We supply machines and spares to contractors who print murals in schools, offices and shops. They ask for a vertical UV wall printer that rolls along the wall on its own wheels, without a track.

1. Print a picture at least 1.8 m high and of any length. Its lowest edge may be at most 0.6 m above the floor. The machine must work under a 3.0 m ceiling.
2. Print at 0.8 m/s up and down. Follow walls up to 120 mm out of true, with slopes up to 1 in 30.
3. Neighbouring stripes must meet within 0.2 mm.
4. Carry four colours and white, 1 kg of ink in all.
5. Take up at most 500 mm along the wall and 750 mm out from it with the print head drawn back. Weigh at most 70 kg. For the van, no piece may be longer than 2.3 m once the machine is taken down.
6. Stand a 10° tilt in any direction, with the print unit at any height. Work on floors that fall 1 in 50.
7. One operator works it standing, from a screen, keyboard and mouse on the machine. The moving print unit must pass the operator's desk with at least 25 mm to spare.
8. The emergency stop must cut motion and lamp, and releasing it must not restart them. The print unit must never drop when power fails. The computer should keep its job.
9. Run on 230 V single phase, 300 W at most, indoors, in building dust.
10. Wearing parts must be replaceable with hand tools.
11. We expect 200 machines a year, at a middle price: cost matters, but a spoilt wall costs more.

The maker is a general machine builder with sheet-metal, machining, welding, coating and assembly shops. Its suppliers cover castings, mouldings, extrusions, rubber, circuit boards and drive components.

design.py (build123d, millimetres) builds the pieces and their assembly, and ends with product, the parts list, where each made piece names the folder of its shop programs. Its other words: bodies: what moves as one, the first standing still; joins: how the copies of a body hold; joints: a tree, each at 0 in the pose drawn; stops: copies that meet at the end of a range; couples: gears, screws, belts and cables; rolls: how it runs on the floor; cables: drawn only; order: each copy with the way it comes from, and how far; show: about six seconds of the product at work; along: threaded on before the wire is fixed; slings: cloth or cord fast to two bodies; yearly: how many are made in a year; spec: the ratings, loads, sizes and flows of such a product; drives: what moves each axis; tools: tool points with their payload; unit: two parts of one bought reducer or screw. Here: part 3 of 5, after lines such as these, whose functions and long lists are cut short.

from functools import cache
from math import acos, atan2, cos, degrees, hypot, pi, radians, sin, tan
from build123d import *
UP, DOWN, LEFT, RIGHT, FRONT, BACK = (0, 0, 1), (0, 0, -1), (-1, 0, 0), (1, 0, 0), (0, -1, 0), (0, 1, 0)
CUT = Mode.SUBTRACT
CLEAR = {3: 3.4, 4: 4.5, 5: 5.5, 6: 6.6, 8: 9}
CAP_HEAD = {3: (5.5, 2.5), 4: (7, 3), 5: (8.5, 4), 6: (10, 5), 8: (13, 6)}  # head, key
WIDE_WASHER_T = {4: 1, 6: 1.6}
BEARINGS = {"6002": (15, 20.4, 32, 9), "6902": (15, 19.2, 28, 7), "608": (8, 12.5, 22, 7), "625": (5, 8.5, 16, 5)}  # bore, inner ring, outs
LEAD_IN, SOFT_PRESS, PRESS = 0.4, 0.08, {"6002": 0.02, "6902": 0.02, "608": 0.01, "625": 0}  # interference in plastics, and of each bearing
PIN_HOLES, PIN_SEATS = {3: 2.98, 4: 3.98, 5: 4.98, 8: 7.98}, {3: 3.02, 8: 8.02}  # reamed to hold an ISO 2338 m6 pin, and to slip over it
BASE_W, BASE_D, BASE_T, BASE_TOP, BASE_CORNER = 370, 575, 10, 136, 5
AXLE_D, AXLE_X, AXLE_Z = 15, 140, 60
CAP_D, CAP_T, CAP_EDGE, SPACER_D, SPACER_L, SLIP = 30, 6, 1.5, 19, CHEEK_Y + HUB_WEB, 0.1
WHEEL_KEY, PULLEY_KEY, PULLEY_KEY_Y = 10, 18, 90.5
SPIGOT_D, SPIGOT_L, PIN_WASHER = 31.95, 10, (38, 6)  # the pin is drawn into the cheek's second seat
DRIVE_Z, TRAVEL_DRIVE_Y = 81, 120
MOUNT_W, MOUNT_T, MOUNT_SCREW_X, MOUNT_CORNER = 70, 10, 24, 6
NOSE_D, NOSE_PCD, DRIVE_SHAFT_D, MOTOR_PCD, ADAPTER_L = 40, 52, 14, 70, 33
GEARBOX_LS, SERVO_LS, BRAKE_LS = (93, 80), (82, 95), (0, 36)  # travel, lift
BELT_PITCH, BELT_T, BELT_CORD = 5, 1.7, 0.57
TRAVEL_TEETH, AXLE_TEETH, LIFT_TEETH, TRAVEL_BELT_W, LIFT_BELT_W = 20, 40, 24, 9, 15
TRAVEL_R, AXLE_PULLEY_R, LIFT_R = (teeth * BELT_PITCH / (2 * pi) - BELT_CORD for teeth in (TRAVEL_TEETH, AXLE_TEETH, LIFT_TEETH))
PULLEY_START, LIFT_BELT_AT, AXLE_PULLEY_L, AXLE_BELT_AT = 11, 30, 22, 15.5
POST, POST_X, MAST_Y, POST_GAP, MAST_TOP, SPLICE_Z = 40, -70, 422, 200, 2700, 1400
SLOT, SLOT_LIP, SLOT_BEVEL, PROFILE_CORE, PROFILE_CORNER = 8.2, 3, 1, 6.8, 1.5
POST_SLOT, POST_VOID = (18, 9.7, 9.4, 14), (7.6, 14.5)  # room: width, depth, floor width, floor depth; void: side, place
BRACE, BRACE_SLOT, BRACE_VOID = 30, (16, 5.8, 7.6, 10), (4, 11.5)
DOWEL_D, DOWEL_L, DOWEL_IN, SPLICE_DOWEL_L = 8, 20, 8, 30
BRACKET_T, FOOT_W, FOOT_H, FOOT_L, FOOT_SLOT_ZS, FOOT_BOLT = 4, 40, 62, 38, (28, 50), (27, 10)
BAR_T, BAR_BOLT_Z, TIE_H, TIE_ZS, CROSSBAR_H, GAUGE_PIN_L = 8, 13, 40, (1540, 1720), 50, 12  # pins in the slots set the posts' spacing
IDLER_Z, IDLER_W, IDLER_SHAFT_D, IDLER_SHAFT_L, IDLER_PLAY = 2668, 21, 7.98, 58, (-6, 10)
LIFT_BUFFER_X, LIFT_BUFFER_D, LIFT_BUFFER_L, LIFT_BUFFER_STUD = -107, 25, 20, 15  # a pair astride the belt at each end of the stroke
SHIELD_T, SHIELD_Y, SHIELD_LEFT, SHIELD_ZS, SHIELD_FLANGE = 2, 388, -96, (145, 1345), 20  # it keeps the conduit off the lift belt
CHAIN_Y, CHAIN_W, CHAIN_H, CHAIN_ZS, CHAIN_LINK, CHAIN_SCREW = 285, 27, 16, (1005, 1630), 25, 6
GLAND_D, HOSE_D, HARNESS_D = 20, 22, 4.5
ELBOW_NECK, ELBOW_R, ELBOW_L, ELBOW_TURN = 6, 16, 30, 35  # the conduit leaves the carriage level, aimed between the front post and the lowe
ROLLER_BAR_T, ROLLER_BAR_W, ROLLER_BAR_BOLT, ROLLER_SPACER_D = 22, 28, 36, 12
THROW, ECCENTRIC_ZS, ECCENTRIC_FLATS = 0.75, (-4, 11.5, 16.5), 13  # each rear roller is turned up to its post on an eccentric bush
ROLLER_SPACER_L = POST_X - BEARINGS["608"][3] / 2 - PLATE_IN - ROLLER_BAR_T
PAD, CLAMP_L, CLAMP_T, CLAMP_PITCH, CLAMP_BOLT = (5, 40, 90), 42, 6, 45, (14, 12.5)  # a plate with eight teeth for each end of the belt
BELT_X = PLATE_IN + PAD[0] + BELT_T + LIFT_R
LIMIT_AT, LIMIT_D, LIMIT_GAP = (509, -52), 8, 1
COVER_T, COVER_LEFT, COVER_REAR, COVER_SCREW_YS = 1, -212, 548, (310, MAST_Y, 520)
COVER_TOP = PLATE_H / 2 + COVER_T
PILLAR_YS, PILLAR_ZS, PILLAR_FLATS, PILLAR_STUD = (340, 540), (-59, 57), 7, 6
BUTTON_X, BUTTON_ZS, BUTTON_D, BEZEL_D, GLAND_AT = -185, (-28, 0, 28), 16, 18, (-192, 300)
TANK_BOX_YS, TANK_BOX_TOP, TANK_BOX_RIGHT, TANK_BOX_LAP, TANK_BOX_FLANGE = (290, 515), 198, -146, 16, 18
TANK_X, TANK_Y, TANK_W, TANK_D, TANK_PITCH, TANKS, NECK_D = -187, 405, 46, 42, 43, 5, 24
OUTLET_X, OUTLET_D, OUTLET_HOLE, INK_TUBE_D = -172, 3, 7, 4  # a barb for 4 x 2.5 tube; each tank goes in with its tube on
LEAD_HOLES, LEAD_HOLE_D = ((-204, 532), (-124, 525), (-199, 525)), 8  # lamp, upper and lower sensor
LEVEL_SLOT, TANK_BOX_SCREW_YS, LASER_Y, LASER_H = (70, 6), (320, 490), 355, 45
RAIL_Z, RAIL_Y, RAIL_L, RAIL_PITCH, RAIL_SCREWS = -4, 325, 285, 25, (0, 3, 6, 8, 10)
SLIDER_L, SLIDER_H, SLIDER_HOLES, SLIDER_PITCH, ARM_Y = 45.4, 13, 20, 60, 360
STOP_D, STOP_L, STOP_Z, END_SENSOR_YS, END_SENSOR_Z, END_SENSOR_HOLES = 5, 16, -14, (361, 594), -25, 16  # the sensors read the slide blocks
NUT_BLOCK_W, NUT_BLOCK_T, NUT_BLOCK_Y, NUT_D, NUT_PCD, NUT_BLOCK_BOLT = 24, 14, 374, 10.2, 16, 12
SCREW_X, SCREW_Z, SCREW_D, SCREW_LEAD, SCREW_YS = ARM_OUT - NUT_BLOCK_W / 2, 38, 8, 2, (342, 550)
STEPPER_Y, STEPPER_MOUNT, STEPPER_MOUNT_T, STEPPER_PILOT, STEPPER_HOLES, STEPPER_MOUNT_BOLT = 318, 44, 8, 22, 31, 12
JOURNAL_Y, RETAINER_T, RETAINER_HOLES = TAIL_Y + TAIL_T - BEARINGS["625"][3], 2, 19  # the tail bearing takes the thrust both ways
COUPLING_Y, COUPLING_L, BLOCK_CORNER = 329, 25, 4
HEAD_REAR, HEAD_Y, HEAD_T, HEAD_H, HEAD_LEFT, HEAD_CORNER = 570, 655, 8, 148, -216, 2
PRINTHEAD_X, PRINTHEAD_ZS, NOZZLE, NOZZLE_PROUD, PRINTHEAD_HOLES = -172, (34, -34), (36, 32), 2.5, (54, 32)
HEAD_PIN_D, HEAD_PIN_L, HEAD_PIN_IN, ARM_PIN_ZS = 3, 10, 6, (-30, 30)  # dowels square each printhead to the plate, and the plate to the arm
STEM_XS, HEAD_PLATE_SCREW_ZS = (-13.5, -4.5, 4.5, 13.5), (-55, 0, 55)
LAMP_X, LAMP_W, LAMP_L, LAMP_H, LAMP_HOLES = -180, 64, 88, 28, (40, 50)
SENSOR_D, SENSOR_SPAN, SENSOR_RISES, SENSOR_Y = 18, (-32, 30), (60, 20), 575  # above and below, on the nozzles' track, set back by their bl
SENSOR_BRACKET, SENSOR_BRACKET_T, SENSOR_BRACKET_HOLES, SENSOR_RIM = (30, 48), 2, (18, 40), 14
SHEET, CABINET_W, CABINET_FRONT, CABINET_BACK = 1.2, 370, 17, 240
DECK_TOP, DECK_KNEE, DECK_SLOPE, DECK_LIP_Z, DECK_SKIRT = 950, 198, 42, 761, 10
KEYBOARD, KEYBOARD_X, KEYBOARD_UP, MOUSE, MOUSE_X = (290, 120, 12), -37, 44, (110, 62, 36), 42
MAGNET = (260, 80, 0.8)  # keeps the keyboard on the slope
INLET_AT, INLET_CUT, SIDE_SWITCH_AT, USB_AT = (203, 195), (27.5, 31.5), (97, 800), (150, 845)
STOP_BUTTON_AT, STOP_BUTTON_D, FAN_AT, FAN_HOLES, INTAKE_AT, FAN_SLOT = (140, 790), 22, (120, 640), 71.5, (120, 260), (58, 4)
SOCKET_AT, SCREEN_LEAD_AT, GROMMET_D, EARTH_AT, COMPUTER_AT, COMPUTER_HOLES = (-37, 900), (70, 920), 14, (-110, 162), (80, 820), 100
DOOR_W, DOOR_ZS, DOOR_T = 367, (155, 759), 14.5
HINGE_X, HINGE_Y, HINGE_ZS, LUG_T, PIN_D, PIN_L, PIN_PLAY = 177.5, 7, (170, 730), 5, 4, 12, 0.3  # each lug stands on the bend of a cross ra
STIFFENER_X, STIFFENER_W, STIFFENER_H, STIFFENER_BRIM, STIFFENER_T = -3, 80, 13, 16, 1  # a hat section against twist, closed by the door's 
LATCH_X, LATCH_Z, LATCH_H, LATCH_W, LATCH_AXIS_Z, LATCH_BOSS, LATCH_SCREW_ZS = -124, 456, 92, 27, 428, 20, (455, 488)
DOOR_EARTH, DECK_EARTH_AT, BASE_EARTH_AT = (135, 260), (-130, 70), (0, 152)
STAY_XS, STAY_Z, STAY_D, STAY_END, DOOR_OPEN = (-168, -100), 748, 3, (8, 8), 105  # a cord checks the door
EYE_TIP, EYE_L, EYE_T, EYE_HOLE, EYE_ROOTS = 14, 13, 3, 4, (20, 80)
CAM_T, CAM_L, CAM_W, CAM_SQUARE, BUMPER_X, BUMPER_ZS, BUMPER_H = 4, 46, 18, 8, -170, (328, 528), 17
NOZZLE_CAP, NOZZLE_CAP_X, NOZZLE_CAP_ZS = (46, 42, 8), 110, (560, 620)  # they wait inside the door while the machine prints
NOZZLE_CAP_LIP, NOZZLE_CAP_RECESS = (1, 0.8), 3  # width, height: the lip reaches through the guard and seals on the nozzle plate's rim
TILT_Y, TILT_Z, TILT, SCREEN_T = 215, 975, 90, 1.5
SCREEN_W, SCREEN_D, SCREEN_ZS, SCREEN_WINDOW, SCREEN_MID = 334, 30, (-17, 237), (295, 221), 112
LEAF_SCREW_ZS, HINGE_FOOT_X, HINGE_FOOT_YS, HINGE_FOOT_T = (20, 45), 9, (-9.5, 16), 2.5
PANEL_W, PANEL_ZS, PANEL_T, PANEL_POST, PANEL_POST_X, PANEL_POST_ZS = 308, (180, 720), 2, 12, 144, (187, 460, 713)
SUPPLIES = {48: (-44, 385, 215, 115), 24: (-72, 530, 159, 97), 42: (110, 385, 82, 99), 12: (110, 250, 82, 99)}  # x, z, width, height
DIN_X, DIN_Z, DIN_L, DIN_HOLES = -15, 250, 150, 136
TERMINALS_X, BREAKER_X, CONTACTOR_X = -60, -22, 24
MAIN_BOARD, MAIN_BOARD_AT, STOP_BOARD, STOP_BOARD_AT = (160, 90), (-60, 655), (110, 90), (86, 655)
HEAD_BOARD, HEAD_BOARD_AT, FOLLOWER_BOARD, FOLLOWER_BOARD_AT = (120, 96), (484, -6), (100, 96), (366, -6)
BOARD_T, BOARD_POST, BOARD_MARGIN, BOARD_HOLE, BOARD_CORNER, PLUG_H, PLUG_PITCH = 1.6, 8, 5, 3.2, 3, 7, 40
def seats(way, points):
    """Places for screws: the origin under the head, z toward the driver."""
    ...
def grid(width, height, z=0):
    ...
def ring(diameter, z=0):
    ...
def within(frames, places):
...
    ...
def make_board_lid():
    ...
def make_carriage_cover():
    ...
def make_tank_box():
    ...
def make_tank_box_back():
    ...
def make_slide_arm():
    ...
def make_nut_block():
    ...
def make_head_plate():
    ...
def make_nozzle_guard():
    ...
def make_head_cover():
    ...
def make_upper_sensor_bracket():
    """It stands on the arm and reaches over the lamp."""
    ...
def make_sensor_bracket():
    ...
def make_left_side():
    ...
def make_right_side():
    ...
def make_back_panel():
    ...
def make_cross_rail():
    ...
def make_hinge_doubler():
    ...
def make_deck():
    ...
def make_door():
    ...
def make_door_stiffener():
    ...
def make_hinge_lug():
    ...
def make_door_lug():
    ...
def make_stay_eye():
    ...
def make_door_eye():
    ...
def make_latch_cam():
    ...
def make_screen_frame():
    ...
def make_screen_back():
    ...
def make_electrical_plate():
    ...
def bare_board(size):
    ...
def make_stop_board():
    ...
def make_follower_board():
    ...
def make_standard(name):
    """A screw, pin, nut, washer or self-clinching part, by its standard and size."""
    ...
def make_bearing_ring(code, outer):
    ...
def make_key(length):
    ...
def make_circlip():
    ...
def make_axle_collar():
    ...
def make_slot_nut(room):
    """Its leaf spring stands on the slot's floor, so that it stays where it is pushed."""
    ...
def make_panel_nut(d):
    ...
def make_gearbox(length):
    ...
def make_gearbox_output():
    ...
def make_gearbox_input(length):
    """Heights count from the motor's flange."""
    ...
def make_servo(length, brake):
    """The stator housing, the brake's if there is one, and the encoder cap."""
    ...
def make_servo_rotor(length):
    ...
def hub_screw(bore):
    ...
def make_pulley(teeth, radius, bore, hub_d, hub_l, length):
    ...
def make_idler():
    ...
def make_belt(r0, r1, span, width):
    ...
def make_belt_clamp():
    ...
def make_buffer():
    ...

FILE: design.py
@cache
def make_lift_buffer():
    with BuildPart() as buffer:
        rod(LIFT_BUFFER_D, 0, LIFT_BUFFER_L)
        fillet(buffer.edges().filter_by(GeomType.CIRCLE).sort_by(Axis.Z)[-1], 2)
        rod(6, -LIFT_BUFFER_STUD, 0)
    return buffer.part


@cache
def make_eccentric():
    foot_z, neck, top = ECCENTRIC_ZS
    with BuildPart() as bush:
        rod(IDLER_SHAFT_D, foot_z, neck)
        rod(ROLLER_SPACER_D, BEARINGS["608"][3], neck)
        hexagon(ECCENTRIC_FLATS, neck, top)
        drill([ECCENTRIC_SEAT], 5 + SLIP, top - foot_z)
    return bush.part


@cache
def make_pillar():
    with BuildPart() as pillar:
        hexagon(PILLAR_FLATS, 0, PILLAR_L)
        rod(4, -PILLAR_STUD, 0)
        drill([Pos(0, 0, PILLAR_L)], 4, 10)
    return pillar.part


RAIL_SIDE = [(6, 0), (6, 4.5), (5, 5.5), (6, 6.5), (6, 8)]


def rail_section(play):
    side = [(y + play, z + play * (z > 7)) for y, z in RAIL_SIDE]
    with BuildSketch(Plane.YZ) as section:
        Polygon(*side, *[(-y, z) for y, z in reversed(side)], align=None)
    return section.sketch


@cache
def make_rail():
    with BuildPart() as rail:
        extrude(rail_section(0), RAIL_L, dir=RIGHT)
        rod(3.5, 0, 8, RAIL_HOLES, CUT)
        rod(6, 3.5, 8, RAIL_HOLES, CUT)
    return rail.part


@cache
def make_slider():
    with BuildPart() as slider:
        box((-SLIDER_L / 2, SLIDER_L / 2), (-13, 13), (3, SLIDER_H - 0.5))
        box((-16, 16), (-13.5, 13.5), (3, SLIDER_H))
        extrude(rail_section(0.03), SLIDER_L, both=True, mode=CUT)
        drill(grid(SLIDER_HOLES, SLIDER_HOLES, SLIDER_H), 3, 4)
    return slider.part


@cache
def make_stepper():
    with BuildPart() as motor:
        with BuildSketch() as section:
            Rectangle(42, 42)
            chamfer(section.vertices(), 4)
        extrude(amount=-40)
        rod(STEPPER_PILOT, 0, 2)
        rod(5.1, -38, 2, mode=CUT)
        rod(22.4, -30, -9, mode=CUT)
        drill(grid(STEPPER_HOLES, STEPPER_HOLES), 3, 5)
    return motor.part


@cache
def make_stepper_rotor():
    with BuildPart() as rotor:
        rod(5, -37, 23)
        rod(22, -29.9, -9.1)
        box((-3, -2), (-3, 3), (8, 23), CUT)
    return rotor.part


@cache
def make_coupling():
    with BuildPart() as coupling:
        rod(19, 0, COUPLING_L)
        rod(5, 0, COUPLING_L, mode=CUT)
        rod(SCREW_D, COUPLING_L / 2, COUPLING_L, mode=CUT)
        rod(4, -7, 3, COUPLING_SEATS, CUT)
        rod(SCREW_D + 1, 9, COUPLING_L - 9, mode=CUT)
        for k in (-1, 0, 1):  # slits, so that no thrust reaches the motor
            with Locations(Pos(0, 0, COUPLING_L / 2 + 2.5 * k) * Rot(0, 0, 180 * k) * Pos(4, 0, 0)):
                Box(20, 20, 0.6, mode=CUT)
    return coupling.part


@cache
def make_lead_screw():
    with BuildPart() as screw:
        rod(SCREW_D, 0, JOURNAL_Y - SCREW_YS[0])
        rod(BEARINGS["625"][0], 0, SCREW_YS[1] - SCREW_YS[0])
    return screw.part


@cache
def make_lead_nut():
    with BuildPart() as nut:
        rod(22, 0, 3.5)
        rod(NUT_D, -11.5, 0)
        rod(SCREW_D, -12, 4, mode=CUT)
        drill(ring(NUT_PCD, 3.5), CLEAR[3], 3.5)
    return nut.part


# ======== Bought units: ink, light and sensors

@cache
def make_printhead():
    with BuildPart() as head:
        prism(Plane.XY, (-NOZZLE[0] / 2, NOZZLE[0] / 2, -NOZZLE[1] / 2, NOZZLE[1] / 2), -HEAD_T - NOZZLE_PROUD, BLOCK_CORNER)
        prism(Plane.XY, (-33, 33, -22, 22), 4, 3)
        prism(Plane.XY, (-22, 22, -18, 18), 26, 2)
        rod(3, 26, 34, [Pos(x, 0, 0) for x in STEM_XS])
        drill(grid(*PRINTHEAD_HOLES, 4), CLEAR[3], 4)
        rod(PIN_SEATS[HEAD_PIN_D], 0, 4, PRINTHEAD_PINS, CUT)
    return head.part


@cache
def make_nozzle_cap():
    (w, h, t), (lip_w, lip_h), (x, y) = NOZZLE_CAP, NOZZLE_CAP_LIP, (size / 2 for size in NOZZLE)
    with BuildPart() as cap:
        prism(Plane.XY, (-w / 2, w / 2, -h / 2, h / 2), t, 2 * BLOCK_CORNER)
        prism(Plane.XY, (-x, x, -y, y), -lip_h, BLOCK_CORNER)
        prism(Plane.XY.offset(-lip_h), (lip_w - x, x - lip_w, lip_w - y, y - lip_w), lip_h + NOZZLE_CAP_RECESS, BLOCK_CORNER - lip_w, CUT)
        rod(6.5, t, t + 4)
        rod(4.2, 0, t + 4, mode=CUT)  # Luer port
    return cap.part


@cache
def make_damper():
    with BuildPart() as damper:
        prism(Plane.YZ.offset(-4), (-15, 15, 0, 34), 8, 5)
        rod(7, 34, 42)
        rod(3, 0, 6, mode=CUT)
    return damper.part


TANK_H = TANK_BOX_TOP - COVER_T - COVER_TOP


@cache
def make_tank():
    outlet = [Pos(OUTLET_X - TANK_X, 0, 0)]
    with BuildPart() as tank:
        prism(Plane.XY, (-TANK_W / 2, TANK_W / 2, -TANK_D / 2, TANK_D / 2), TANK_H, 5)
        rod(NECK_D, TANK_H, TANK_H + 10)
        rod(OUTLET_D, -10, 0, outlet)
        prism(Plane.XY.offset(1.5), (1.5 - TANK_W / 2, TANK_W / 2 - 1.5, 1.5 - TANK_D / 2, TANK_D / 2 - 1.5), TANK_H - 3, 3.5, CUT)
        rod(NECK_D - 4, TANK_H - 2, TANK_H + 10, mode=CUT)
        rod(OUTLET_D - 1.2, -10, 2, outlet, CUT)
    return tank.part


@cache
def make_tank_cap():
    with BuildPart() as cap:
        rod(30, 0, 10)
        with PolarLocations(15.5, 12):
            Cylinder(1.5, 20, mode=CUT)
        rod(NECK_D, 0, 8, mode=CUT)
        rod(1, 8, 10, mode=CUT)
    return cap.part


@cache
def make_lamp():
    with BuildPart() as lamp:
        prism(Plane.XY, (-LAMP_W / 2, LAMP_W / 2, -LAMP_L / 2, LAMP_L / 2), LAMP_H, 2)
        prism(Plane.XY.offset(LAMP_H), (-25, 25, -35, 15), 7, 4)
        with BuildSketch(Plane.XY.offset(LAMP_H + 7)):  # the fan's grille
            with Locations((0, -10)):
                for r in (22, 16, 10):
                    Circle(r)
                    Circle(r - 4, mode=CUT)
                Rectangle(50, 2, mode=CUT)
                Rectangle(2, 50, mode=CUT)
        extrude(amount=-5, mode=CUT)
        for side in (-1, 1):
            slots(Plane.YZ.offset(side * LAMP_W / 2), [(12, LAMP_H / 2)], (18, 2), 4, 9, 4)
        box((-24, 24), (LAMP_L / 2 - 2, LAMP_L / 2), (6, 22), CUT)
        drill(sunk(LAMP_SEATS, COVER_T), 3, 7)
    return lamp.part


@cache
def make_lamp_window():
    with BuildPart() as window:
        box((-24, 24), (LAMP_L / 2 - 2, LAMP_L / 2), (6, 22))
    return window.part


@cache
def make_barrel(d, z0, z1):
    """A threaded sensor."""
    with BuildPart() as sensor:
        rod(d, z0, z1)
        chamfer(sensor.edges().filter_by(GeomType.CIRCLE), LEAD_IN)
    return sensor.part


@cache
def make_end_sensor():
    with BuildPart() as sensor:
        prism(Plane.XY, (-13, 13, -6, 6), 7, 1)
        rod(CLEAR[3], 0, 7, END_SENSOR_SEATS, CUT)
    return sensor.part


@cache
def make_laser():
    with BuildPart() as laser:
        rod(22, -20, 24, seats(BACK, [(0, 0, LASER_H)]))
        fillet(laser.edges().filter_by(GeomType.CIRCLE), 3)
        rod(8, 21, 24, seats(BACK, [(0, 0, LASER_H)]), CUT)
        rod(6, 0, LASER_H - 8)
        hexagon(10, 0, 4)
        rod(4, -6, 0)
    return laser.part


# ======== Bought units: cable ways and controls

@cache
def make_cable_chain():
    length = CHAIN_ZS[1] - CHAIN_ZS[0]
    links = length // CHAIN_LINK
    with BuildPart() as chain:
        with BuildSketch(Plane.XZ):
            with Locations((CHAIN_H / 2, length / 2)):
                Rectangle(5, length)
                with GridLocations(0, CHAIN_LINK, 1, links + 1):
                    Circle(CHAIN_H / 2)
                    Circle(2, mode=CUT)
            with Locations((1, 0), (1, length)):
                Rectangle(2, CHAIN_H)
            with Locations((CHAIN_H / 2, length / 2)), GridLocations(CHAIN_H - 2, CHAIN_LINK, 2, links - 1):
                Rectangle(2, 8)
        extrude(amount=CHAIN_W / 2, both=True)
        box((2, CHAIN_H - 2), (3 - CHAIN_W / 2, CHAIN_W / 2 - 3), (-CHAIN_H, length + CHAIN_H), CUT)
        for z in (0, length):
            box((2, CHAIN_H), (3 - CHAIN_W / 2, CHAIN_W / 2 - 3), (z - CHAIN_H / 2, z + CHAIN_H / 2), CUT)
            drill(seats(RIGHT, [(2, side * CHAIN_SCREW, z) for side in (-1, 1)]), CLEAR[4], 2)
    return chain.part


GLAND_L = 24


@cache
def make_gland():
    with BuildPart() as gland:
        rod(GLAND_D, -10, 0)
        hexagon(27, 0, 6)
        rod(27, 6, GLAND_L)
        rod(15, -10, GLAND_L, mode=CUT)
    return gland.part


@cache
def make_elbow():
    mouth = seats(RIGHT, [(0, 0, ELBOW_NECK + ELBOW_R)])
    with BuildPart() as elbow:
        rod(GLAND_D, -10, 0)
        hexagon(27, 0, ELBOW_NECK)
        rod(15, -10, ELBOW_NECK, mode=CUT)
        with BuildSketch(Plane.XY.offset(ELBOW_NECK)):
            Circle(HOSE_D / 2)
            Circle(7.5, mode=CUT)
        revolve(axis=Axis((ELBOW_R, 0, ELBOW_NECK), BACK), revolution_arc=90)
        rod(27, ELBOW_R, ELBOW_L, mouth)
        rod(15, ELBOW_R, ELBOW_L, mouth, CUT)
    return elbow.part


@cache
def make_grommet(bore, hole, wall):
    r = hole / 2
    with BuildPart() as grommet:
        spin([(bore / 2, 1.5), (r + 1, 1.5), (r + 1.5, 0), (r, 0), (r, -wall), (r + 0.7, -wall), (r - 0.5, -wall - 2), (bore / 2, -wall - 2)])
    return grommet.part


SWITCH_L = 18


@cache
def make_push_button():
    with BuildPart() as button:
        spin([(0, -SWITCH_L), (BUTTON_D / 2, -SWITCH_L), (BUTTON_D / 2, 0), (BEZEL_D / 2, 0), (BEZEL_D / 2, 1.5), (7.5, 2.5), (6.5, 2.5), (6.5, 1.5), (6, 1.5), (6, 2.3), (0, 2.3)])
    return button.part


@cache
def make_usb_socket():
    with BuildPart() as socket:
        rod(BUTTON_D, -SWITCH_L, 0)
        rod(BEZEL_D + 1, 0, 2)
        box((-6.25, 6.25), (-2.5, 2.5), (-9, 2), CUT)  # USB type A
    return socket.part


@cache
def make_harness_socket():
    with BuildPart() as socket:
        rod(BUTTON_D, -12, 10)
        rod(BEZEL_D + 2, 0, 2)
        rod(12, 3, 10, mode=CUT)
    return socket.part


@cache
def make_harness_plug():
    with BuildPart() as plug:
        rod(21, 2, 14)
        rod(17, 14, CHAIN_Y - CABINET_BACK + 9)
        rod(14, 0, 26, seats(BACK, [(0, 0, CHAIN_Y - CABINET_BACK)]))
        rod(BUTTON_D, 2, 10.5, mode=CUT)
    return plug.part


@cache
def make_stop_button():
    with BuildPart() as button:
        spin([(0, -16), (STOP_BUTTON_D / 2, -16), (STOP_BUTTON_D / 2, 0), (15, 0), (15, 8), (9, 8), (9, 14), (20, 14), (20, 20), (15, 25), (0, 27)])
    return button.part


@cache
def make_contact_block():
    with BuildPart() as block:
        rod(30, -18, -SHEET)
        prism(Plane.XY.offset(-18), (-10, 10, -15, 15), -24, 2)
        rod(STOP_BUTTON_D, -17, 0, mode=CUT)
    return block.part


@cache
def make_inlet():
    w, h = (v / 2 - 0.1 for v in INLET_CUT)
    with BuildPart() as inlet:
        prism(Plane.XY, (-w - 2, w + 2, -h - 2, h + 2), 2.5, 2)
        prism(Plane.XY, (-w, w, -h, h), -24, 1.5)
        with BuildSketch(Plane.YZ):  # barbs
            Polygon((-h - 0.6, -SHEET), (-h, -6), (h, -6), (h + 0.6, -SHEET), align=None)
        extrude(amount=5, both=True)
        prism(Plane.XY.offset(2.5), (-12, 12, -5, 11), -17, 2, CUT)
    return inlet.part


@cache
def make_inlet_plug():
    with BuildPart() as plug:
        prism(Plane.XY.offset(2.5), (-12.03, 12.03, -5, 11), -16, 2)
        for z, size in ((2.5, (29, 21, 3)), (30, (16, 14, 5))):
            with BuildSketch(Plane.XY.offset(z)), Locations((0, 3)):
                RectangleRounded(*size)
        loft()
        rod(10, 30, 46, [Pos(0, 3, 0)])
    return plug.part


@cache
def make_fan():
    with BuildPart() as fan:
        prism(Plane.XY.offset(-SHEET), (-40, 40, -40, 40), -25, 4)
        rod(76, -30, 0, mode=CUT)
        rod(32, -25 - SHEET, -SHEET - 1)
        for size in ((78, 4, 2), (4, 78, 2)):
            with Locations((0, 0, -SHEET - 2)):
                Box(*size)
        with Locations((0, 0, -16)), PolarLocations(24, 7):
            Box(24, 18, 1.2, rotation=(40, 0, 0))
        drill(grid(FAN_HOLES, FAN_HOLES, -SHEET), 4, 25)
    return fan.part


# ======== Bought units: electrics

SUPPLY_D, STRIP_D, DRIVER_D, DIN_D, COMPUTER_D = 30, 18, 76, 66, 42


@cache
def make_supply(volts):
    w, h = (v / 2 for v in SUPPLIES[volts][2:])
    with BuildPart() as supply:
        box((-w, w), (-h, h), (0, SUPPLY_D))
        box((-w + 2, w - 2), (-h, 14 - h), (STRIP_D, SUPPLY_D), CUT)  # terminal strip
        slots(Plane.XY.offset(SUPPLY_D), [(0, 7)], (h, 3), 7, int(w / 4.5), 2)
        drill(turned(SUPPLY_HOLES[volts]), 4, 6)
    return supply.part


@cache
def make_servo_driver():
    with BuildPart() as driver:
        box((-17, 17), (-59, 59), (0, DRIVER_D - 8))
        with Locations((-17, 0, DRIVER_D / 2 - 4)), GridLocations(0, 10, 1, 11):
            Box(12, 5, DRIVER_D - 24, mode=CUT)  # cooling ribs
        for y in (-42, -14, 14, 42):
            box((-1, 11), (y - 11, y + 11), (DRIVER_D - 8, DRIVER_D))  # plugs: supply, motor, encoder, command
        drill(turned(DRIVER_SEATS), 4, 6)
    return driver.part


@cache
def make_computer():
    with BuildPart() as computer:
        prism(Plane.XY.offset(-SHEET), (-65, 65, -63, 63), -COMPUTER_D, 6)
        with Locations((0, 0, -SHEET - COMPUTER_D)), GridLocations(8, 0, 14, 1):
            Box(4, 100, 12, mode=CUT)
        drill(grid(COMPUTER_HOLES, COMPUTER_HOLES, -SHEET), 4, 8)
    return computer.part


@cache
def make_din_rail():
    with BuildPart() as rail:
        side = [(13.5, 0), (13.5, 6.5), (17.5, 6.5), (17.5, 7.5), (12.5, 7.5), (12.5, 1)]  # EN 60715, 35 x 7.5
        with BuildSketch(Plane.YZ):
            Polygon(*side, *[(-y, z) for y, z in reversed(side)], align=None)
        extrude(amount=DIN_L / 2, both=True)
        rod(CLEAR[4], 0, 1, [Pos(side * DIN_HOLES / 2, 0, 0) for side in (-1, 1)], CUT)
    return rail.part


@cache
def make_din_unit(width, nose):
    with BuildPart() as unit:
        box((-width / 2, width / 2), (-41, 41), (4, DIN_D - 18))
        if nose:
            box((-width / 2, width / 2), (-22, 22), (DIN_D - 18, DIN_D))
            box((3 - width / 2, width / 2 - 3), (-2, nose), (DIN_D, DIN_D + 6))
        box((-width, width), (-17.5, 17.5), (6.5, 7.5), CUT)
        box((-width, width), (-13.6, 13.6), (0, 6.5), CUT)
    return unit.part


@cache
def make_bought_board(size):
    """A printer board with its processor, memory and two rows of sockets."""
    with BuildPart() as board:
        bare_board(size)
        for x, y, w, h in ((0, 0, 24, 2.5), (-30, 6, 14, 1.5), (30, -6, 12, 5)):
            box((x - w / 2, x + w / 2), (y - w / 2, y + w / 2), (BOARD_T, BOARD_T + h))
        with Locations((0, 0, BOARD_T + PLUG_H / 2)), GridLocations(PLUG_PITCH, size[1] - 20, 3, 2):
            Box(22, 7, PLUG_H)
    return board.part


@cache
def make_ring_lug():
    with BuildPart() as lug:
        rod(10, 0, 1)
        box((0, 14), (-3, 3), (0, 1))
        box((10, 20), (-3, 3), (0, 6))
        rod(5.3, 0, 1, mode=CUT)
    return lug.part


@cache
def make_earth_tab():
    with BuildPart() as tab:
        box((-3.2, 3.2), (0, 0.8), (-12, 0))
        box((-3.2, 3.2), (0, 8), (-0.4, 0.4))
    return tab.part


@cache
def make_display():
    front = SCREEN_T + 0.2 - SCREEN_D / 2
    with BuildPart() as display:
        box((-155, 155), (front, front + 10), (SCREEN_MID - 119, SCREEN_MID + 119))
        box((-110, 110), (front + 10, SCREEN_D / 2 - SCREEN_T), (SCREEN_MID - 55, SCREEN_MID + 60))
        drill(sunk(VESA_SEATS, SCREEN_T), 4, 8)
    return display.part


def sector(plane, radius, start, end, depth, mode=Mode.ADD):
    """The lug of a unit's end stop, or the room that it swings in."""
    with BuildSketch(plane) as fan:
        with BuildLine():
            arc = CenterArc((0, 0), radius, start, end - start)
            Polyline(arc @ 1, (0, 0), arc @ 0)
        make_face()
    extrude(fan.sketch, depth, dir=plane.z_dir, mode=mode)


@cache
def make_hinge_base(side):
    floor, axis, head, reach = DECK_TOP - TILT_Z, seats(RIGHT, [(0, 0, 0)]), CAP_HEAD[3][0] / 2, LEAF_SCREW_ZS[0] + 3
    with BuildPart() as base:
        prism(Plane.XY.offset(floor), (4, 15, HINGE_FOOT_YS[0] - 4, HINGE_FOOT_YS[1] + 4), HINGE_FOOT_T, 2)
        box((4, 15), (-4, 4), (floor, 0))
        rod(12, 4, 15, axis)
        with BuildSketch(Plane.YZ.offset(2.5)):  # the shoulders that the leaf's lower screw stops on
            Polygon((-reach, -head), (-4, floor + 4), (6, floor + 4), (6, reach), (head, reach), (head, -head), align=None)
        extrude(amount=3)
        rod(6.06, 2, 15, axis, CUT)
        drill([Pos(HINGE_FOOT_X, y, floor + HINGE_FOOT_T) for y in HINGE_FOOT_YS], CLEAR[3], HINGE_FOOT_T)
        if side < 0:
            mirror(about=Plane.YZ, mode=Mode.REPLACE)
    return base.part


@cache
def make_hinge_leaf(side):
    with BuildPart() as leaf:
        prism(Plane.YZ, (-6, 6, -6, LEAF_SCREW_ZS[1] + 6), 2, 5)
        rod(6, 2, 15, seats(RIGHT, [(0, 0, 0)]))
        drill(seats(RIGHT, [(2, 0, z) for z in LEAF_SCREW_ZS]), CLEAR[3], 2)
        if side < 0:
            mirror(about=Plane.YZ, mode=Mode.REPLACE)
    return leaf.part


@cache
def make_latch_body():
    with BuildPart() as body:
        with BuildSketch(), Locations((0, LATCH_Z - LATCH_AXIS_Z)):
            SlotOverall(LATCH_H, LATCH_W, rotation=90)
        extrude(amount=7)
        rod(LATCH_BOSS, -CABINET_FRONT, 0)
        rod(12.1, -CABINET_FRONT, 7, mode=CUT)
        sector(Plane.XY.offset(-10), 8.1, -90, 30, 5, CUT)
        drill(sunk(LATCH_SEATS, SHEET), 4, 6)
    return body.part


@cache
def make_latch_lever():
    with BuildPart() as lever:
        with BuildSketch(Plane.XY.offset(7.1)), Locations((0, LATCH_Z - LATCH_AXIS_Z)):
            SlotOverall(LATCH_H - 9, LATCH_W - 9, rotation=90)
        extrude(amount=4)
        rod(12, CAM_T - CAM_BACK, 7.1)
        box((-CAM_SQUARE / 2, CAM_SQUARE / 2), (-CAM_SQUARE / 2, CAM_SQUARE / 2), (0.2 - CAM_BACK, 0))
        sector(Plane.XY.offset(-9.95), 8, 0, 30, 4.9)
        rod(4, -CAM_BACK, 9 - CAM_BACK, mode=CUT)
    return lever.part


@cache
def make_door_bumper():
    with BuildPart() as bumper:
        spin([(0, 0), (7, 0), (5, BUMPER_H), (0, BUMPER_H)])
    return bumper.part


@cache
def make_door_stay():
    r = (STAY_XS[1] - STAY_XS[0]) / 2
    drop = EYE_T + (STAY_L - pi * r) / 2
    with BuildPart() as stay:
        with BuildSketch(Plane.XY.offset(-drop)):
            Circle(STAY_D / 2)
        revolve(axis=Axis((r, 0, -drop), FRONT), revolution_arc=180)
        rod(STAY_D, -drop, 0, [Pos(), Pos(2 * r, 0, 0)])
        rod(STAY_END[0], 0, STAY_END[1], [Pos(), Pos(2 * r, 0, 0)])
    return stay.part


@cache
def make_keyboard_magnet():
    with BuildPart() as sheet:
        Box(*MAGNET, align=(Align.CENTER, Align.CENTER, Align.MAX))
    return sheet.part


@cache
def make_keyboard():
    w, d, h = KEYBOARD
    with BuildPart() as keyboard:
        prism(Plane.XY, (-w / 2, w / 2, 0, d), h, 6)
        with BuildSketch(Plane.XY.offset(h)):
            with Locations((0, d / 2)), GridLocations(18.5, 18.5, 15, 6):
                Rectangle(15, 15)
            with Locations((-18.5, d / 2 - 2.5 * 18.5)):
                Rectangle(89, 15)
        extrude(amount=4)
    return keyboard.part


@cache
def make_mouse():
    length, width, height = MOUSE
    with BuildPart() as mouse:
        for z, size in ((0, 1), (0.35, 0.95), (0.7, 0.76), (0.92, 0.46), (1, 0.16)):
            with BuildSketch(Plane.XY.offset(z * height)):
                Ellipse(size * length / 2, size * width / 2)
        loft()
        with BuildSketch():
            Ellipse(length / 2, width / 2)
        extrude(amount=-3)
        rod(20, -3, 3, seats(BACK, [(-26, 0, height - 11)]))
    return mouse.part


# ======== Fasteners: name, standard, and the place of each copy
# Set screws, jack screws and all screws on wheels, drives and carriage also hold by medium threadlocker

def on_carriage(places):
    return within([CARRIAGE], places)


FOOT_SLOT_SEATS = within(POST_FEET, POST_FOOT_SEATS)
BRACE_SEATS = [s for plate, shoe in zip(BRACE_PLATES, BRACE_FEET) for s in within([shoe], BRACE_FOOT_SEATS) + within([plate], DISC_BRACE_SEATS)]
LOWER_SLOT_SEATS = within(FLAGS[:1], FLAG_SEATS) + within(CHAIN_PLATES[:1], CHAIN_PLATE_SEATS)
UPPER_SLOT_SEATS = [BUFFER] + within(FLAGS[1:], FLAG_SEATS) + within(CHAIN_PLATES[1:], CHAIN_PLATE_SEATS) + within(BRACE_PLATES, DISC_POST_SEATS)
TIE_SEATS, CROSSBAR_SEATS = within(TIES, BAR_SEATS), within([CROSSBAR], BAR_SEATS)
SLOT_NUTS = {"Foot nut": sunk(FOOT_SLOT_SEATS, BRACKET_T + SLOT_LIP), "Lower nut": sunk(LOWER_SLOT_SEATS, BRACKET_T + SLOT_LIP),
             "Upper nut": sunk(UPPER_SLOT_SEATS, BRACKET_T + SLOT_LIP), "Tie nut": sunk(TIE_SEATS + CROSSBAR_SEATS, BAR_T + SLOT_LIP),
             "Brace nut": sunk(BRACE_SEATS, BRACKET_T + SLOT_LIP), "Guard nut": sunk(SHIELD_SEATS, SHIELD_T + SLOT_LIP)}
SCREEN_CLINCH_SEATS = within([SCREEN], LEAF_SEATS + SCREEN_SEATS)
UPPER_BRACKET_SEATS, LOWER_BRACKET_SEATS = (on_carriage(within([bracket], SENSOR_BRACKET_SEATS)) for bracket in SENSOR_BRACKETS)
FASTENERS = {
    "Cheek screw": ("ISO10642 M6x20", within(CHEEKS, CHEEK_TOP_SEATS)),
    "Lift mount screw": ("ISO10642 M6x20", LIFT_MOUNT_SEATS),
    "Travel mount washer": ("DIN9021 M6", TRAVEL_MOUNT_SEATS),
    "Travel mount screw": ("ISO4762 M6x20", sunk(TRAVEL_MOUNT_SEATS, -WIDE_WASHER_T[6])),
    "Axle collar screw": ("ISO4762 M5x12", within(AXLE_COLLARS, [AXLE_COLLAR_SEAT])),
    "Gearbox screw": ("ISO4762 M5x20", within(DRIVES, ring(NOSE_PCD, MOUNT_T))),
    "Servo screw": ("ISO4762 M4x16", within(SERVOS, SERVO_SEATS)),
    "Collar screw": ("ISO4762 M4x12", within(SERVOS, [COLLAR_SEAT])),
    "Drive set screw": ("ISO4026 M4x5", within(DRIVE_PULLEYS, [hub_screw(DRIVE_SHAFT_D)])),
    "Axle set screw": ("ISO4026 M4x5", [AXLE_PULLEY * hub_screw(AXLE_D)]),
    "Wheel screw": ("ISO10642 M6x20", sunk(WHEEL_CAPS, -CAP_T)),
    "Pin screw": ("ISO4762 M6x20", sunk(PIN_WASHERS, -PIN_WASHER[1])),
    "Skirt screw": ("ISO7380 M4x10", within(CHEEKS, CHEEK_END_SEATS)),
    "Post dowel": (f"ISO2338 {DOWEL_D}x{DOWEL_L}", sunk(LOWER_POSTS, DOWEL_IN)),
    "Splice dowel": (f"ISO2338 {DOWEL_D}x{SPLICE_DOWEL_L}", sunk(UPPER_POSTS, SPLICE_DOWEL_L / 2)),
    "Gauge pin": (f"ISO2338 {DOWEL_D}x{GAUGE_PIN_L}", sunk(within(TIES + [CROSSBAR], GAUGE_SEATS), GAUGE_PIN_L)),
    "Buffer block bolt": ("ISO4762 M6x50", within([BUFFER_BLOCK_PLACE], BLOCK_BOLT_SEATS)),
    "Belt guard screw": ("ISO7380 M6x10", SHIELD_SEATS),
    "Foot bolt": ("ISO4762 M6x12", within(POST_FEET + BRACE_FEET, FOOT_BASE_SEATS)),
    "Foot screw": ("ISO7380 M6x12", FOOT_SLOT_SEATS),
    "Lower slot screw": ("ISO7380 M6x12", LOWER_SLOT_SEATS),
    "Upper slot screw": ("ISO7380 M6x12", UPPER_SLOT_SEATS),
    "Brace screw": ("ISO7380 M6x12", BRACE_SEATS),
    "Tie screw": ("ISO4762 M6x16", TIE_SEATS + CROSSBAR_SEATS),
    "Splice screw": ("ISO4026 M6x12", sunk(within(SPLICES, SPLICE_SEATS), POST_SLOT[3] - SLOT_LIP - 12)),
    "Idler cheek screw": ("ISO4762 M5x16", within(IDLER_CHEEKS, IDLER_CHEEK_SEATS)),
    "Jack screw": ("ISO4762 M4x30", within(IDLER_CHEEKS, [JACK_SEAT])),
    "Chain screw": ("ISO7380 M4x6", within(CHAIN_PLATES, CHAIN_SEATS)),
    "Roller screw": ("ISO4762 M8x30", on_carriage(sunk(ROLLERS[:3], -BEARINGS["608"][3]))),
    "Eccentric screw": ("ISO4762 M5x30", on_carriage(within(ROLLERS[3:], [ECCENTRIC_SEAT]))),
    "Bar washer": ("ISO7089 M5", on_carriage(within(ROLLER_BARS, ROLLER_BAR_SEATS))),
    "Bar screw": ("ISO4762 M5x20", on_carriage(sunk(within(ROLLER_BARS, ROLLER_BAR_SEATS), -1))),
    "Clamp screw": ("ISO4762 M4x20", on_carriage(within([BELT_PAD], sunk(PAD_HOLES, -PAD[0] - BELT_T - CLAMP_T)))),
    "Rail screw": ("ISO4762 M3x10", on_carriage(sunk(RAIL_SEATS, -3.5))),
    "Stop pin": (f"ISO2338 {STOP_D}x{STOP_L}", on_carriage(sunk(STOP_PINS, 7))),

    "End sensor screw": ("ISO7380 M3x12", on_carriage(sunk(within(END_SENSORS, END_SENSOR_SEATS), -7))),
    "Slider screw": ("ISO4762 M3x8", on_carriage(sunk(SLIDER_SEATS, 3.2))),
    "Pillow screw": ("ISO10642 M4x16", on_carriage(STEPPER_MOUNT_SEATS + TAIL_SEATS)),
    "Stepper screw": ("ISO4762 M3x12", on_carriage(STEPPER_SEATS)),
    "Coupling screw": ("ISO4026 M4x5", on_carriage(within([COUPLING], COUPLING_SEATS))),
    "Retainer screw": ("ISO4762 M3x8", on_carriage(within([TAIL_BORE], RETAINER_SEATS))),
    "Tail nut": ("ISO7040 M5", on_carriage([TAIL_BORE])),
    "Lead nut screw": ("ISO4762 M3x10", on_carriage(within([NUT], ring(NUT_PCD, 3.5)))),
    "Nut block screw": ("ISO4762 M4x30", on_carriage(NUT_BLOCK_SEATS)),
    "Arm pin": (f"ISO2338 {HEAD_PIN_D}x{HEAD_PIN_L}", on_carriage(sunk(ARM_PINS, HEAD_PIN_IN))),
    "Printhead pin": (f"ISO2338 {HEAD_PIN_D}x{HEAD_PIN_L}", on_carriage(sunk(within(PRINTHEADS, PRINTHEAD_PINS), HEAD_PIN_IN))),
    "Head plate screw": ("ISO4762 M4x12", on_carriage(sunk(HEAD_PLATE_SEATS, HEAD_T / 2))),
    "Nozzle guard screw": ("ISO10642 M3x8", on_carriage(within(SKIDS, SKID_SEATS))),
    "Printhead screw": ("ISO4762 M3x10", on_carriage(sunk(PRINTHEAD_SEATS, -4))),
    "Head cover screw": ("ISO7380 M3x8", on_carriage(HEAD_COVER_ARM_SEATS + HEAD_COVER_PLATE_SEATS)),
    "Lamp screw": ("ISO7380 M3x6", on_carriage(within([LAMP], LAMP_SEATS))),
    "Upper bracket screw": ("ISO7380 M3x10", UPPER_BRACKET_SEATS),
    "Lower bracket screw": ("ISO7380 M3x6", LOWER_BRACKET_SEATS),
    "Head cover clinch nut": ("CLINCH M3", turned(LOWER_BRACKET_SEATS, SENSOR_BRACKET_T + COVER_T)),
    "Cover screw": ("ISO7380 M3x8", on_carriage(COVER_SEATS)),
    "Cover clinch nut": ("CLINCH M3", on_carriage(turned(TANK_LAP_SEATS + TANK_FOOT_SEATS + within(LIDS, LID_SEATS), 2 * COVER_T))),
    "Lid screw": ("ISO7380 M3x6", on_carriage(within(LIDS, LID_SEATS))),
    "Tray screw": ("ISO7380 M4x8", on_carriage(TRAY_SEATS)),
    "Tray standoff": ("STANDOFF M3x8", on_carriage(sunk(CARRIAGE_BOARD_SEATS, BOARD_T + BOARD_POST))),
    "Carriage board screw": ("ISO7380 M3x6", on_carriage(CARRIAGE_BOARD_SEATS)),
    "Tank foot screw": ("ISO7380 M3x6", on_carriage(TANK_FOOT_SEATS)),
    "Tank box screw": ("ISO7380 M3x6", on_carriage(TANK_LAP_SEATS + TANK_TOP_SEATS + TANK_FACE_SEATS)),
    "Tank box clinch nut": ("CLINCH M3", on_carriage(turned(TANK_TOP_SEATS + TANK_FACE_SEATS, 2 * COVER_T))),
    "Laser clinch nut": ("CLINCH M4", on_carriage(turned([LASER], 2 * COVER_T))),
    "Cabinet bolt": ("ISO7380 M6x12", CABINET_SEATS),
    "Deck screw": ("ISO7380 M5x8", DECK_SEATS),
    "Deck clinch nut": ("CLINCH M5", turned(DECK_SEATS, 2 * SHEET)),
    "Hinge foot screw": ("ISO4762 M3x8", sunk(HINGE_FOOT_SEATS, -HINGE_FOOT_T)),
    "Plate standoff": ("STANDOFF M4x12", sunk(within([PANEL], PANEL_SEATS), PANEL_T + PANEL_POST)),
    "Plate screw": ("ISO7380 M4x8", within([PANEL], PANEL_SEATS)),
    "Unit screw": ("ISO7380 M4x6", turned(within([PANEL], UNIT_HOLES), PANEL_T)),
    "DIN rail screw": ("ISO7380 M4x6", sunk(within([PANEL], DIN_SEATS), -1)),
    "DIN rail clinch nut": ("CLINCH M4", turned(within([PANEL], DIN_SEATS), PANEL_T)),
    "Board standoff": ("STANDOFF M3x8", sunk(within([PANEL], PANEL_BOARD_SEATS), BOARD_T + BOARD_POST)),
    "Board screw": ("ISO7380 M3x6", within([PANEL], PANEL_BOARD_SEATS)),
    "Computer screw": ("ISO7380 M4x8", within([COMPUTER], grid(COMPUTER_HOLES, COMPUTER_HOLES))),
    "Fan screw": ("ISO7380 M4x10", within([FAN], grid(FAN_HOLES, FAN_HOLES))),
    "Earth stud": ("STUD M5x12", turned([EARTH])),
    "Earth washer": ("DIN6798 M5", EARTH_POINTS),
    "Earth nut": ("ISO7040 M5", sunk(EARTH_LUGS[:1], -1)),
    "Base earth screw": ("ISO7380 M5x10", sunk(EARTH_LUGS[1:], -1)),
    "Door pin": (f"ISO2338 {PIN_D}x{PIN_L}", sunk(HINGES, LUG_T)),
    "Latch screw": ("ISO7380 M4x6", within([LATCH], LATCH_SEATS)),
    "Cam washer": ("DIN9021 M4", turned([LATCH], CAM_BACK)),
    "Cam screw": ("ISO7380 M4x8", turned([LATCH], CAM_BACK + 1)),
    "Leaf screw": ("ISO4762 M3x8", within([SCREEN], sunk(LEAF_SEATS, -2))),
    "Screen screw": ("ISO7380 M3x6", within([SCREEN], SCREEN_SEATS)),
    "Screen clinch nut": ("CLINCH M3", turned(SCREEN_CLINCH_SEATS, 2 * SCREEN_T)),
    "Display screw": ("ISO7380 M4x8", within([SCREEN], VESA_SEATS)),
}
IDLER_BEARINGS = [IDLER * Pos(0, 0, z) for z in (-IDLER_W / 2, IDLER_W / 2 - BEARINGS["608"][3])]
HOOK_GLAND = CHAIN_PLATES[1] * SHELF_HOLE[0]
DIN_UNITS = {name: PANEL * Pos(x, DIN_Z, 0) for name, x in (("rail", DIN_X), ("terminals", TERMINALS_X), ("breaker", BREAKER_X), ("contactor", CONTACTOR_X))}


def copies(piece, places):
    return [place * piece for place in places]


def fasteners(name):
    return copies(make_standard(FASTENERS[name][0]), FASTENERS[name][1])


if __name__ == "__main__":
    assembly = Compound(children=[
        Pos() * make_base_plate(),  # Base plate-1
        *copies(make_axle_cheek(), CHEEKS),  # Axle cheek
        *copies(make_skirt(), [Pos(0, BASE_D, 0) * Rot(0, 0, 180), Pos()]),  # Skirt
        AXLES[0] * make_axle(),  # Axle-1
        *copies(make_wheel_pin(), FREE_WHEELS),  # Wheel pin
        *copies(make_pin_washer(), PIN_WASHERS),  # Pin washer
        *copies(make_bearing_ring("6902", True), HUB_BEARINGS),  # Hub bearing outer ring
        *copies(make_bearing_ring("6902", False), HUB_BEARINGS),  # Hub bearing inner ring
        *copies(make_bearing_ring("6002", True), AXLE_BEARINGS),  # Axle bearing outer ring
        *copies(make_bearing_ring("6002", False), AXLE_BEARINGS),  # Axle bearing inner ring
        *copies(make_wheel_spacer(), WHEEL_SPACERS),  # Wheel spacer
        *copies(make_collar_spacer(), COLLAR_SPACERS),  # Collar spacer
        *copies(make_axle_collar(), AXLE_COLLARS),  # Axle collar
        *copies(make_key(WHEEL_KEY), WHEEL_KEYS),  # Wheel key
        *copies(make_wheel_hub(), DRIVEN_WHEELS),  # Wheel hub
        *copies(make_free_hub(), FREE_WHEELS),  # Free hub
        *copies(make_tyre(), WHEELS),  # Tyre
        *copies(make_wheel_cap(), WHEEL_CAPS),  # Wheel cap
        AXLES[0] * Pos(0, PULLEY_KEY_Y, KEY_FLOOR) * make_key(PULLEY_KEY),  # Pulley key-1
        AXLE_PULLEY * make_pulley(AXLE_TEETH, AXLE_PULLEY_R, AXLE_D, 32, 9, AXLE_PULLEY_L),  # Axle pulley-1
        TRAVEL_BELT * make_belt(TRAVEL_R, AXLE_PULLEY_R, TRAVEL_SPAN, TRAVEL_BELT_W),  # Travel belt-1
        *copies(make_gearbox_mount(), DRIVES),  # Gearbox mount
        DRIVES[0] * make_gearbox(GEARBOX_LS[0]),  # Travel gearbox-1
        DRIVES[0] * make_gearbox_output(),  # Travel gearbox output-1
        SERVOS[0] * make_gearbox_input(GEARBOX_LS[0]),  # Travel gearbox input-1
        SERVOS[0] * make_servo(SERVO_LS[0], BRAKE_LS[0]),  # Travel servo-1
        SERVOS[0] * make_servo_rotor(SERVO_LS[0]),  # Travel servo rotor-1
        DRIVE_PULLEYS[0] * make_pulley(TRAVEL_TEETH, TRAVEL_R, DRIVE_SHAFT_D, 25, 7, 20),  # Travel pulley-1
        DRIVES[1] * make_gearbox(GEARBOX_LS[1]),  # Lift gearbox-1
        DRIVES[1] * make_gearbox_output(),  # Lift gearbox output-1
        SERVOS[1] * make_gearbox_input(GEARBOX_LS[1]),  # Lift gearbox input-1
        SERVOS[1] * make_servo(SERVO_LS[1], BRAKE_LS[1]),  # Lift servo-1
        SERVOS[1] * make_servo_rotor(SERVO_LS[1]),  # Lift servo rotor-1
        DRIVE_PULLEYS[1] * make_pulley(LIFT_TEETH, LIFT_R, DRIVE_SHAFT_D, 26, 9, 29),  # Lift pulley-1
        Pos(BELT_X, MAST_Y, DRIVE_Z) * Rot(0, -90, 0) * make_belt(LIFT_R, LIFT_R, IDLER_Z - DRIVE_Z, LIFT_BELT_W),  # Lift belt-1
        *copies(make_lower_post(), LOWER_POSTS),  # Lower post
        *copies(make_upper_post(), UPPER_POSTS),  # Upper post
        *copies(make_splice_bar(), SPLICES),  # Splice bar
        *copies(make_post_foot(), POST_FEET),  # Post foot
        *copies(make_tie(), TIES),  # Tie
        CROSSBAR * make_crossbar(),  # Crossbar-1
        *copies(make_idler_cheek(), IDLER_CHEEKS),  # Idler cheek
        IDLER * make_idler_shaft(),  # Idler shaft-1
        IDLER * make_idler(),  # Idler-1
        *copies(make_bearing_ring("608", True), IDLER_BEARINGS),  # Idler bearing outer ring
        *copies(make_bearing_ring("608", False), IDLER_BEARINGS),  # Idler bearing inner ring
        *copies(make_roller_spacer(), on_carriage(sunk(ROLLERS, ROLLER_SPACER_L)) + sunk([IDLER] + turned([IDLER]), -IDLER_W / 2)),  # Roller spacer
        *copies(make_brace(), BRACES),  # Brace
        *copies(make_brace_plate(), BRACE_PLATES),  # Brace plate
        *copies(make_brace_foot(), BRACE_FEET),  # Brace foot
        BUFFER * make_buffer(),  # Buffer-1
        BUFFER_BLOCK_PLACE * make_buffer_block(),  # Buffer block-1
        *copies(make_lift_buffer(), LIFT_BUFFERS),  # Lift buffer
        Pos() * make_belt_guard(),  # Belt guard-1
        *copies(make_limit_flag(), FLAGS),  # Limit flag
        CHAIN_PLATES[0] * make_chain_foot(),  # Chain foot-1
        CHAIN_PLATES[1] * make_chain_hook(),  # Chain hook-1
        CHAIN_PLATES[0] * Pos(BRACKET_T, CHAIN_Y, 0) * make_cable_chain(),  # Cable chain-1
        HOOK_GLAND * make_gland(),  # Hose gland-1
        CARRIAGE * ELBOW * make_elbow(),  # Hose elbow-1
        *copies(make_panel_nut(GLAND_D), turned([HOOK_GLAND], BRACKET_T) + turned([CARRIAGE * ELBOW], COVER_T)),  # Gland nut
        *copies(make_slot_nut(POST_SLOT), SLOT_NUTS["Foot nut"]),  # Foot nut
        *copies(make_slot_nut(POST_SLOT), SLOT_NUTS["Lower nut"]),  # Lower nut
        *copies(make_slot_nut(POST_SLOT), SLOT_NUTS["Upper nut"]),  # Upper nut
        *copies(make_slot_nut(POST_SLOT), SLOT_NUTS["Tie nut"]),  # Tie nut
        *copies(make_slot_nut(BRACE_SLOT), SLOT_NUTS["Brace nut"]),  # Brace nut
        *copies(make_slot_nut(POST_SLOT), SLOT_NUTS["Guard nut"]),  # Guard nut
        CARRIAGE * make_carriage_plate(),  # Carriage plate-1
        CARRIAGE * ROLLER_BARS[0] * make_roller_bar(),  # Roller bar-1
        CARRIAGE * ROLLER_BARS[1] * make_rear_roller_bar(),  # Rear roller bar-1
        *copies(make_eccentric(), on_carriage(ROLLERS[3:])),  # Eccentric bush
        *copies(make_roller(), on_carriage(ROLLERS)),  # Roller
        *copies(make_bearing_ring("608", True), on_carriage(ROLLERS)),  # Roller bearing outer ring
        *copies(make_bearing_ring("608", False), on_carriage(ROLLERS)),  # Roller bearing inner ring
        *copies(make_circlip(), on_carriage(sunk(ROLLERS, -BEARINGS["608"][3]))),  # Roller circlip
        CARRIAGE * BELT_PAD * make_belt_pad(),  # Belt pad-1
        *copies(make_belt_clamp(), within([CARRIAGE * BELT_PAD], sunk(CLAMPS, -PAD[0] - BELT_T))),  # Belt clamp
        CARRIAGE * LIMIT[0] * make_barrel(LIMIT_D, LIMIT_TIP, LIMIT_TIP + 30),  # Limit sensor-1
        CARRIAGE * LIMIT[0] * make_panel_nut(LIMIT_D),  # Limit sensor nut-1
        CARRIAGE * RAIL * make_rail(),  # Slide rail-1
        *copies(make_slider(), on_carriage(SLIDERS)),  # Slide block
        *copies(make_end_sensor(), on_carriage(END_SENSORS)),  # End sensor
        CARRIAGE * make_stepper_mount(),  # Stepper mount-1
        CARRIAGE * STEPPER * make_stepper(),  # Stepper-1
        CARRIAGE * STEPPER * make_stepper_rotor(),  # Stepper rotor-1
        CARRIAGE * COUPLING * make_coupling(),  # Coupling-1
        CARRIAGE * SCREW_AXIS * Pos(0, 0, SCREW_YS[0]) * make_lead_screw(),  # Lead screw-1
        CARRIAGE * make_tail_block(),  # Tail block-1
        CARRIAGE * TAIL_BORE * Pos(0, 0, -BEARINGS["625"][3]) * make_bearing_ring("625", True),  # Tail bearing outer ring-1
        CARRIAGE * TAIL_BORE * Pos(0, 0, -BEARINGS["625"][3]) * make_bearing_ring("625", False),  # Tail bearing inner ring-1
        CARRIAGE * TAIL_BORE * make_bearing_retainer(),  # Bearing retainer-1
        *copies(make_pillar(), on_carriage(PILLARS)),  # Tray pillar
        CARRIAGE * make_board_tray(),  # Board tray-1
        CARRIAGE * make_carriage_cover(),  # Carriage cover-1
        *copies(make_board_lid(), on_carriage(LIDS)),  # Board lid
        CARRIAGE * FOLLOWER * make_follower_board(),  # Follower board-1
        CARRIAGE * HEAD_DRIVER * make_bought_board(HEAD_BOARD),  # Head board-1
        *copies(make_push_button(), on_carriage(CARRIAGE_BUTTONS) + [POWER_BUTTON, START_BUTTON]),  # Push button
        SIDE_SWITCH * make_push_button(),  # Lamp switch-1
        *copies(make_panel_nut(BUTTON_D), turned(on_carriage(CARRIAGE_BUTTONS), COVER_T) + turned([POWER_BUTTON, SIDE_SWITCH, USB, SOCKET, START_BUTTON], SHEET)),  # Panel nut
        CARRIAGE * make_tank_box(),  # Tank box-1
        CARRIAGE * make_tank_box_back(),  # Tank box back-1
        *copies(make_tank(), on_carriage(TANK_PLACES)),  # Ink tank
        *copies(make_tank_cap(), on_carriage(sunk(TANK_PLACES, -TANK_H - 2))),  # Tank cap
        CARRIAGE * LASER * make_laser(),  # Cross laser-1
        CARRIAGE * make_slide_arm(),  # Slide arm-1
        CARRIAGE * make_nut_block(),  # Nut block-1
        CARRIAGE * NUT * make_lead_nut(),  # Lead nut-1
        CARRIAGE * make_head_plate(),  # Head plate-1
        *copies(make_printhead(), on_carriage(PRINTHEADS)),  # Printhead
        *copies(make_nozzle_guard(), on_carriage(SKIDS)),  # Nozzle guard
        *copies(make_damper(), on_carriage(DAMPERS)),  # Ink damper
        CARRIAGE * make_head_cover(),  # Head cover-1
        CARRIAGE * LAMP * make_lamp(),  # UV lamp-1
        CARRIAGE * LAMP * make_lamp_window(),  # UV lamp LED array-1
        CARRIAGE * SENSOR_BRACKETS[0] * make_upper_sensor_bracket(),  # Upper sensor bracket-1
        CARRIAGE * SENSOR_BRACKETS[1] * make_sensor_bracket(),  # Sensor bracket-1
        *copies(make_barrel(SENSOR_D, *SENSOR_SPAN), on_carriage(WALL_SENSORS)),  # Wall sensor
        *copies(make_panel_nut(SENSOR_D), on_carriage(WALL_SENSORS + turned(WALL_SENSORS, SENSOR_BRACKET_T))),  # Sensor nut
        Pos() * make_left_side(),  # Left side-1
        Pos() * make_right_side(),  # Right side-1
        Pos() * make_back_panel(),  # Back panel-1
        *copies(make_cross_rail(), CROSS_RAILS),  # Cross rail
        *copies(make_hinge_lug(), HINGES),  # Hinge lug
        *copies(make_hinge_doubler(), DOUBLERS),  # Hinge doubler
        Pos() * make_deck(),  # Deck-1
        Pos() * make_door(),  # Door-1
        Pos(STIFFENER_X, SHEET, sum(DOOR_ZS) / 2) * make_door_stiffener(),  # Door stiffener-1
        *copies(make_door_lug(), HINGES),  # Door lug
        *copies(make_door_bumper(), seats(BACK, [(BUMPER_X, SHEET, z) for z in BUMPER_ZS])),  # Door bumper
        *copies(make_nozzle_cap(), seats(BACK, [(NOZZLE_CAP_X, SHEET + NOZZLE_CAP_LIP[1], z) for z in NOZZLE_CAP_ZS])),  # Nozzle cap
        STAY_EYES[0] * make_stay_eye(),  # Stay eye-1
        STAY_EYES[1] * make_door_eye(),  # Door eye-1
        Pos(STAY_XS[0], STAY_Y, STAY_Z) * make_door_stay(),  # Door stay-1
        LATCH * make_latch_body(),  # Latch body-1
        LATCH * make_latch_lever(),  # Latch lever-1
        LATCH * Pos(0, 0, -CAM_BACK) * make_latch_cam(),  # Latch cam-1
        SCREEN * make_screen_frame(),  # Screen frame-1
        SCREEN * make_screen_back(),  # Screen back-1
        SCREEN * make_display(),  # Display-1
        SCREEN * Pos(-SCREEN_W / 2, 0, 0) * make_hinge_base(-1),  # Left hinge base-1
        SCREEN * Pos(-SCREEN_W / 2, 0, 0) * make_hinge_leaf(-1),  # Left hinge leaf-1
        SCREEN * Pos(SCREEN_W / 2, 0, 0) * make_hinge_base(1),  # Right hinge base-1
        SCREEN * Pos(SCREEN_W / 2, 0, 0) * make_hinge_leaf(1),  # Right hinge leaf-1
        *copies(make_grommet(8, GROMMET_D, SCREEN_T), [GROMMET, SCREEN * SCREEN_GROMMET[0]]),  # Grommet
        *copies(make_grommet(5, LEAD_HOLE_D, COVER_T), on_carriage(LEAD_GROMMETS)),  # Lead grommet

        KEYBOARD_PLACE * make_keyboard(),  # Keyboard-1
        KEYBOARD_PLACE * Pos(0, KEYBOARD[1] / 2, 0) * make_keyboard_magnet(),  # Keyboard magnet-1
        DECK * Pos(MOUSE_X, KEYBOARD_UP + KEYBOARD[1] + MOUSE[1] / 2, 3) * make_mouse(),  # Mouse-1
        PANEL * make_electrical_plate(),  # Electrical plate-1
        PANEL * SUPPLY_PLACES[48] * make_supply(48),  # Servo supply-1
        PANEL * SUPPLY_PLACES[24] * make_supply(24),  # Lamp supply-1
        PANEL * SUPPLY_PLACES[42] * make_supply(42),  # Head supply-1
        PANEL * SUPPLY_PLACES[12] * make_supply(12),  # Computer supply-1
        *copies(make_servo_driver(), within([PANEL], DRIVERS)),  # Servo driver
        DIN_UNITS["rail"] * make_din_rail(),  # DIN rail-1
        DIN_UNITS["terminals"] * make_din_unit(30, 0),  # Terminal block-1
        DIN_UNITS["breaker"] * make_din_unit(36, 10),  # Breaker-1
        DIN_UNITS["contactor"] * make_din_unit(45, 2),  # Contactor-1
        PANEL * MAIN * make_bought_board(MAIN_BOARD),  # Main board-1
        PANEL * STOP * make_stop_board(),  # Stop board-1
        COMPUTER * make_computer(),  # Computer-1
        FAN * make_fan(),  # Fan-1
        STOP_BUTTON * make_stop_button(),  # Stop button-1
        STOP_BUTTON * make_contact_block(),  # Stop contact block-1
        USB * make_usb_socket(),  # USB socket-1
        SOCKET * make_harness_socket(),  # Harness socket-1
        SOCKET * make_harness_plug(),  # Harness plug-1
        INLET * make_inlet(),  # Mains inlet-1
        INLET * make_inlet_plug(),  # Inlet plug-1
        *copies(make_ring_lug(), EARTH_LUGS),  # Earth lug
        *copies(make_earth_tab(), [Pos(DOOR_EARTH[0], SHEET, DOOR_EARTH[1]), DECK_EARTH]),  # Earth tab
        *fasteners("Cheek screw"),  # Cheek screw
        *fasteners("Lift mount screw"),  # Lift mount screw
        *fasteners("Travel mount washer"),  # Travel mount washer
        *fasteners("Travel mount screw"),  # Travel mount screw
        *fasteners("Axle collar screw"),  # Axle collar screw
        *fasteners("Gearbox screw"),  # Gearbox screw
        *fasteners("Servo screw"),  # Servo screw
        *fasteners("Collar screw"),  # Collar screw
        *fasteners("Drive set screw"),  # Drive set screw
        *fasteners("Axle set screw"),  # Axle set screw
        *fasteners("Wheel screw"),  # Wheel screw
        *fasteners("Pin screw"),  # Pin screw
        *fasteners("Skirt screw"),  # Skirt screw
        *fasteners("Post dowel"),  # Post dowel
        *fasteners("Splice dowel"),  # Splice dowel
        *fasteners("Gauge pin"),  # Gauge pin
        *fasteners("Buffer block bolt"),  # Buffer block bolt
        *fasteners("Belt guard screw"),  # Belt guard screw
        *fasteners("Foot bolt"),  # Foot bolt
        *fasteners("Foot screw"),  # Foot screw
        *fasteners("Lower slot screw"),  # Lower slot screw
        *fasteners("Upper slot screw"),  # Upper slot screw
        *fasteners("Brace screw"),  # Brace screw
        *fasteners("Tie screw"),  # Tie screw
        *fasteners("Splice screw"),  # Splice screw
        *fasteners("Idler cheek screw"),  # Idler cheek screw
        *fasteners("Jack screw"),  # Jack screw
        *fasteners("Chain screw"),  # Chain screw
        *fasteners("Roller screw"),  # Roller screw
        *fasteners("Eccentric screw"),  # Eccentric screw
        *fasteners("Bar washer"),  # Bar washer
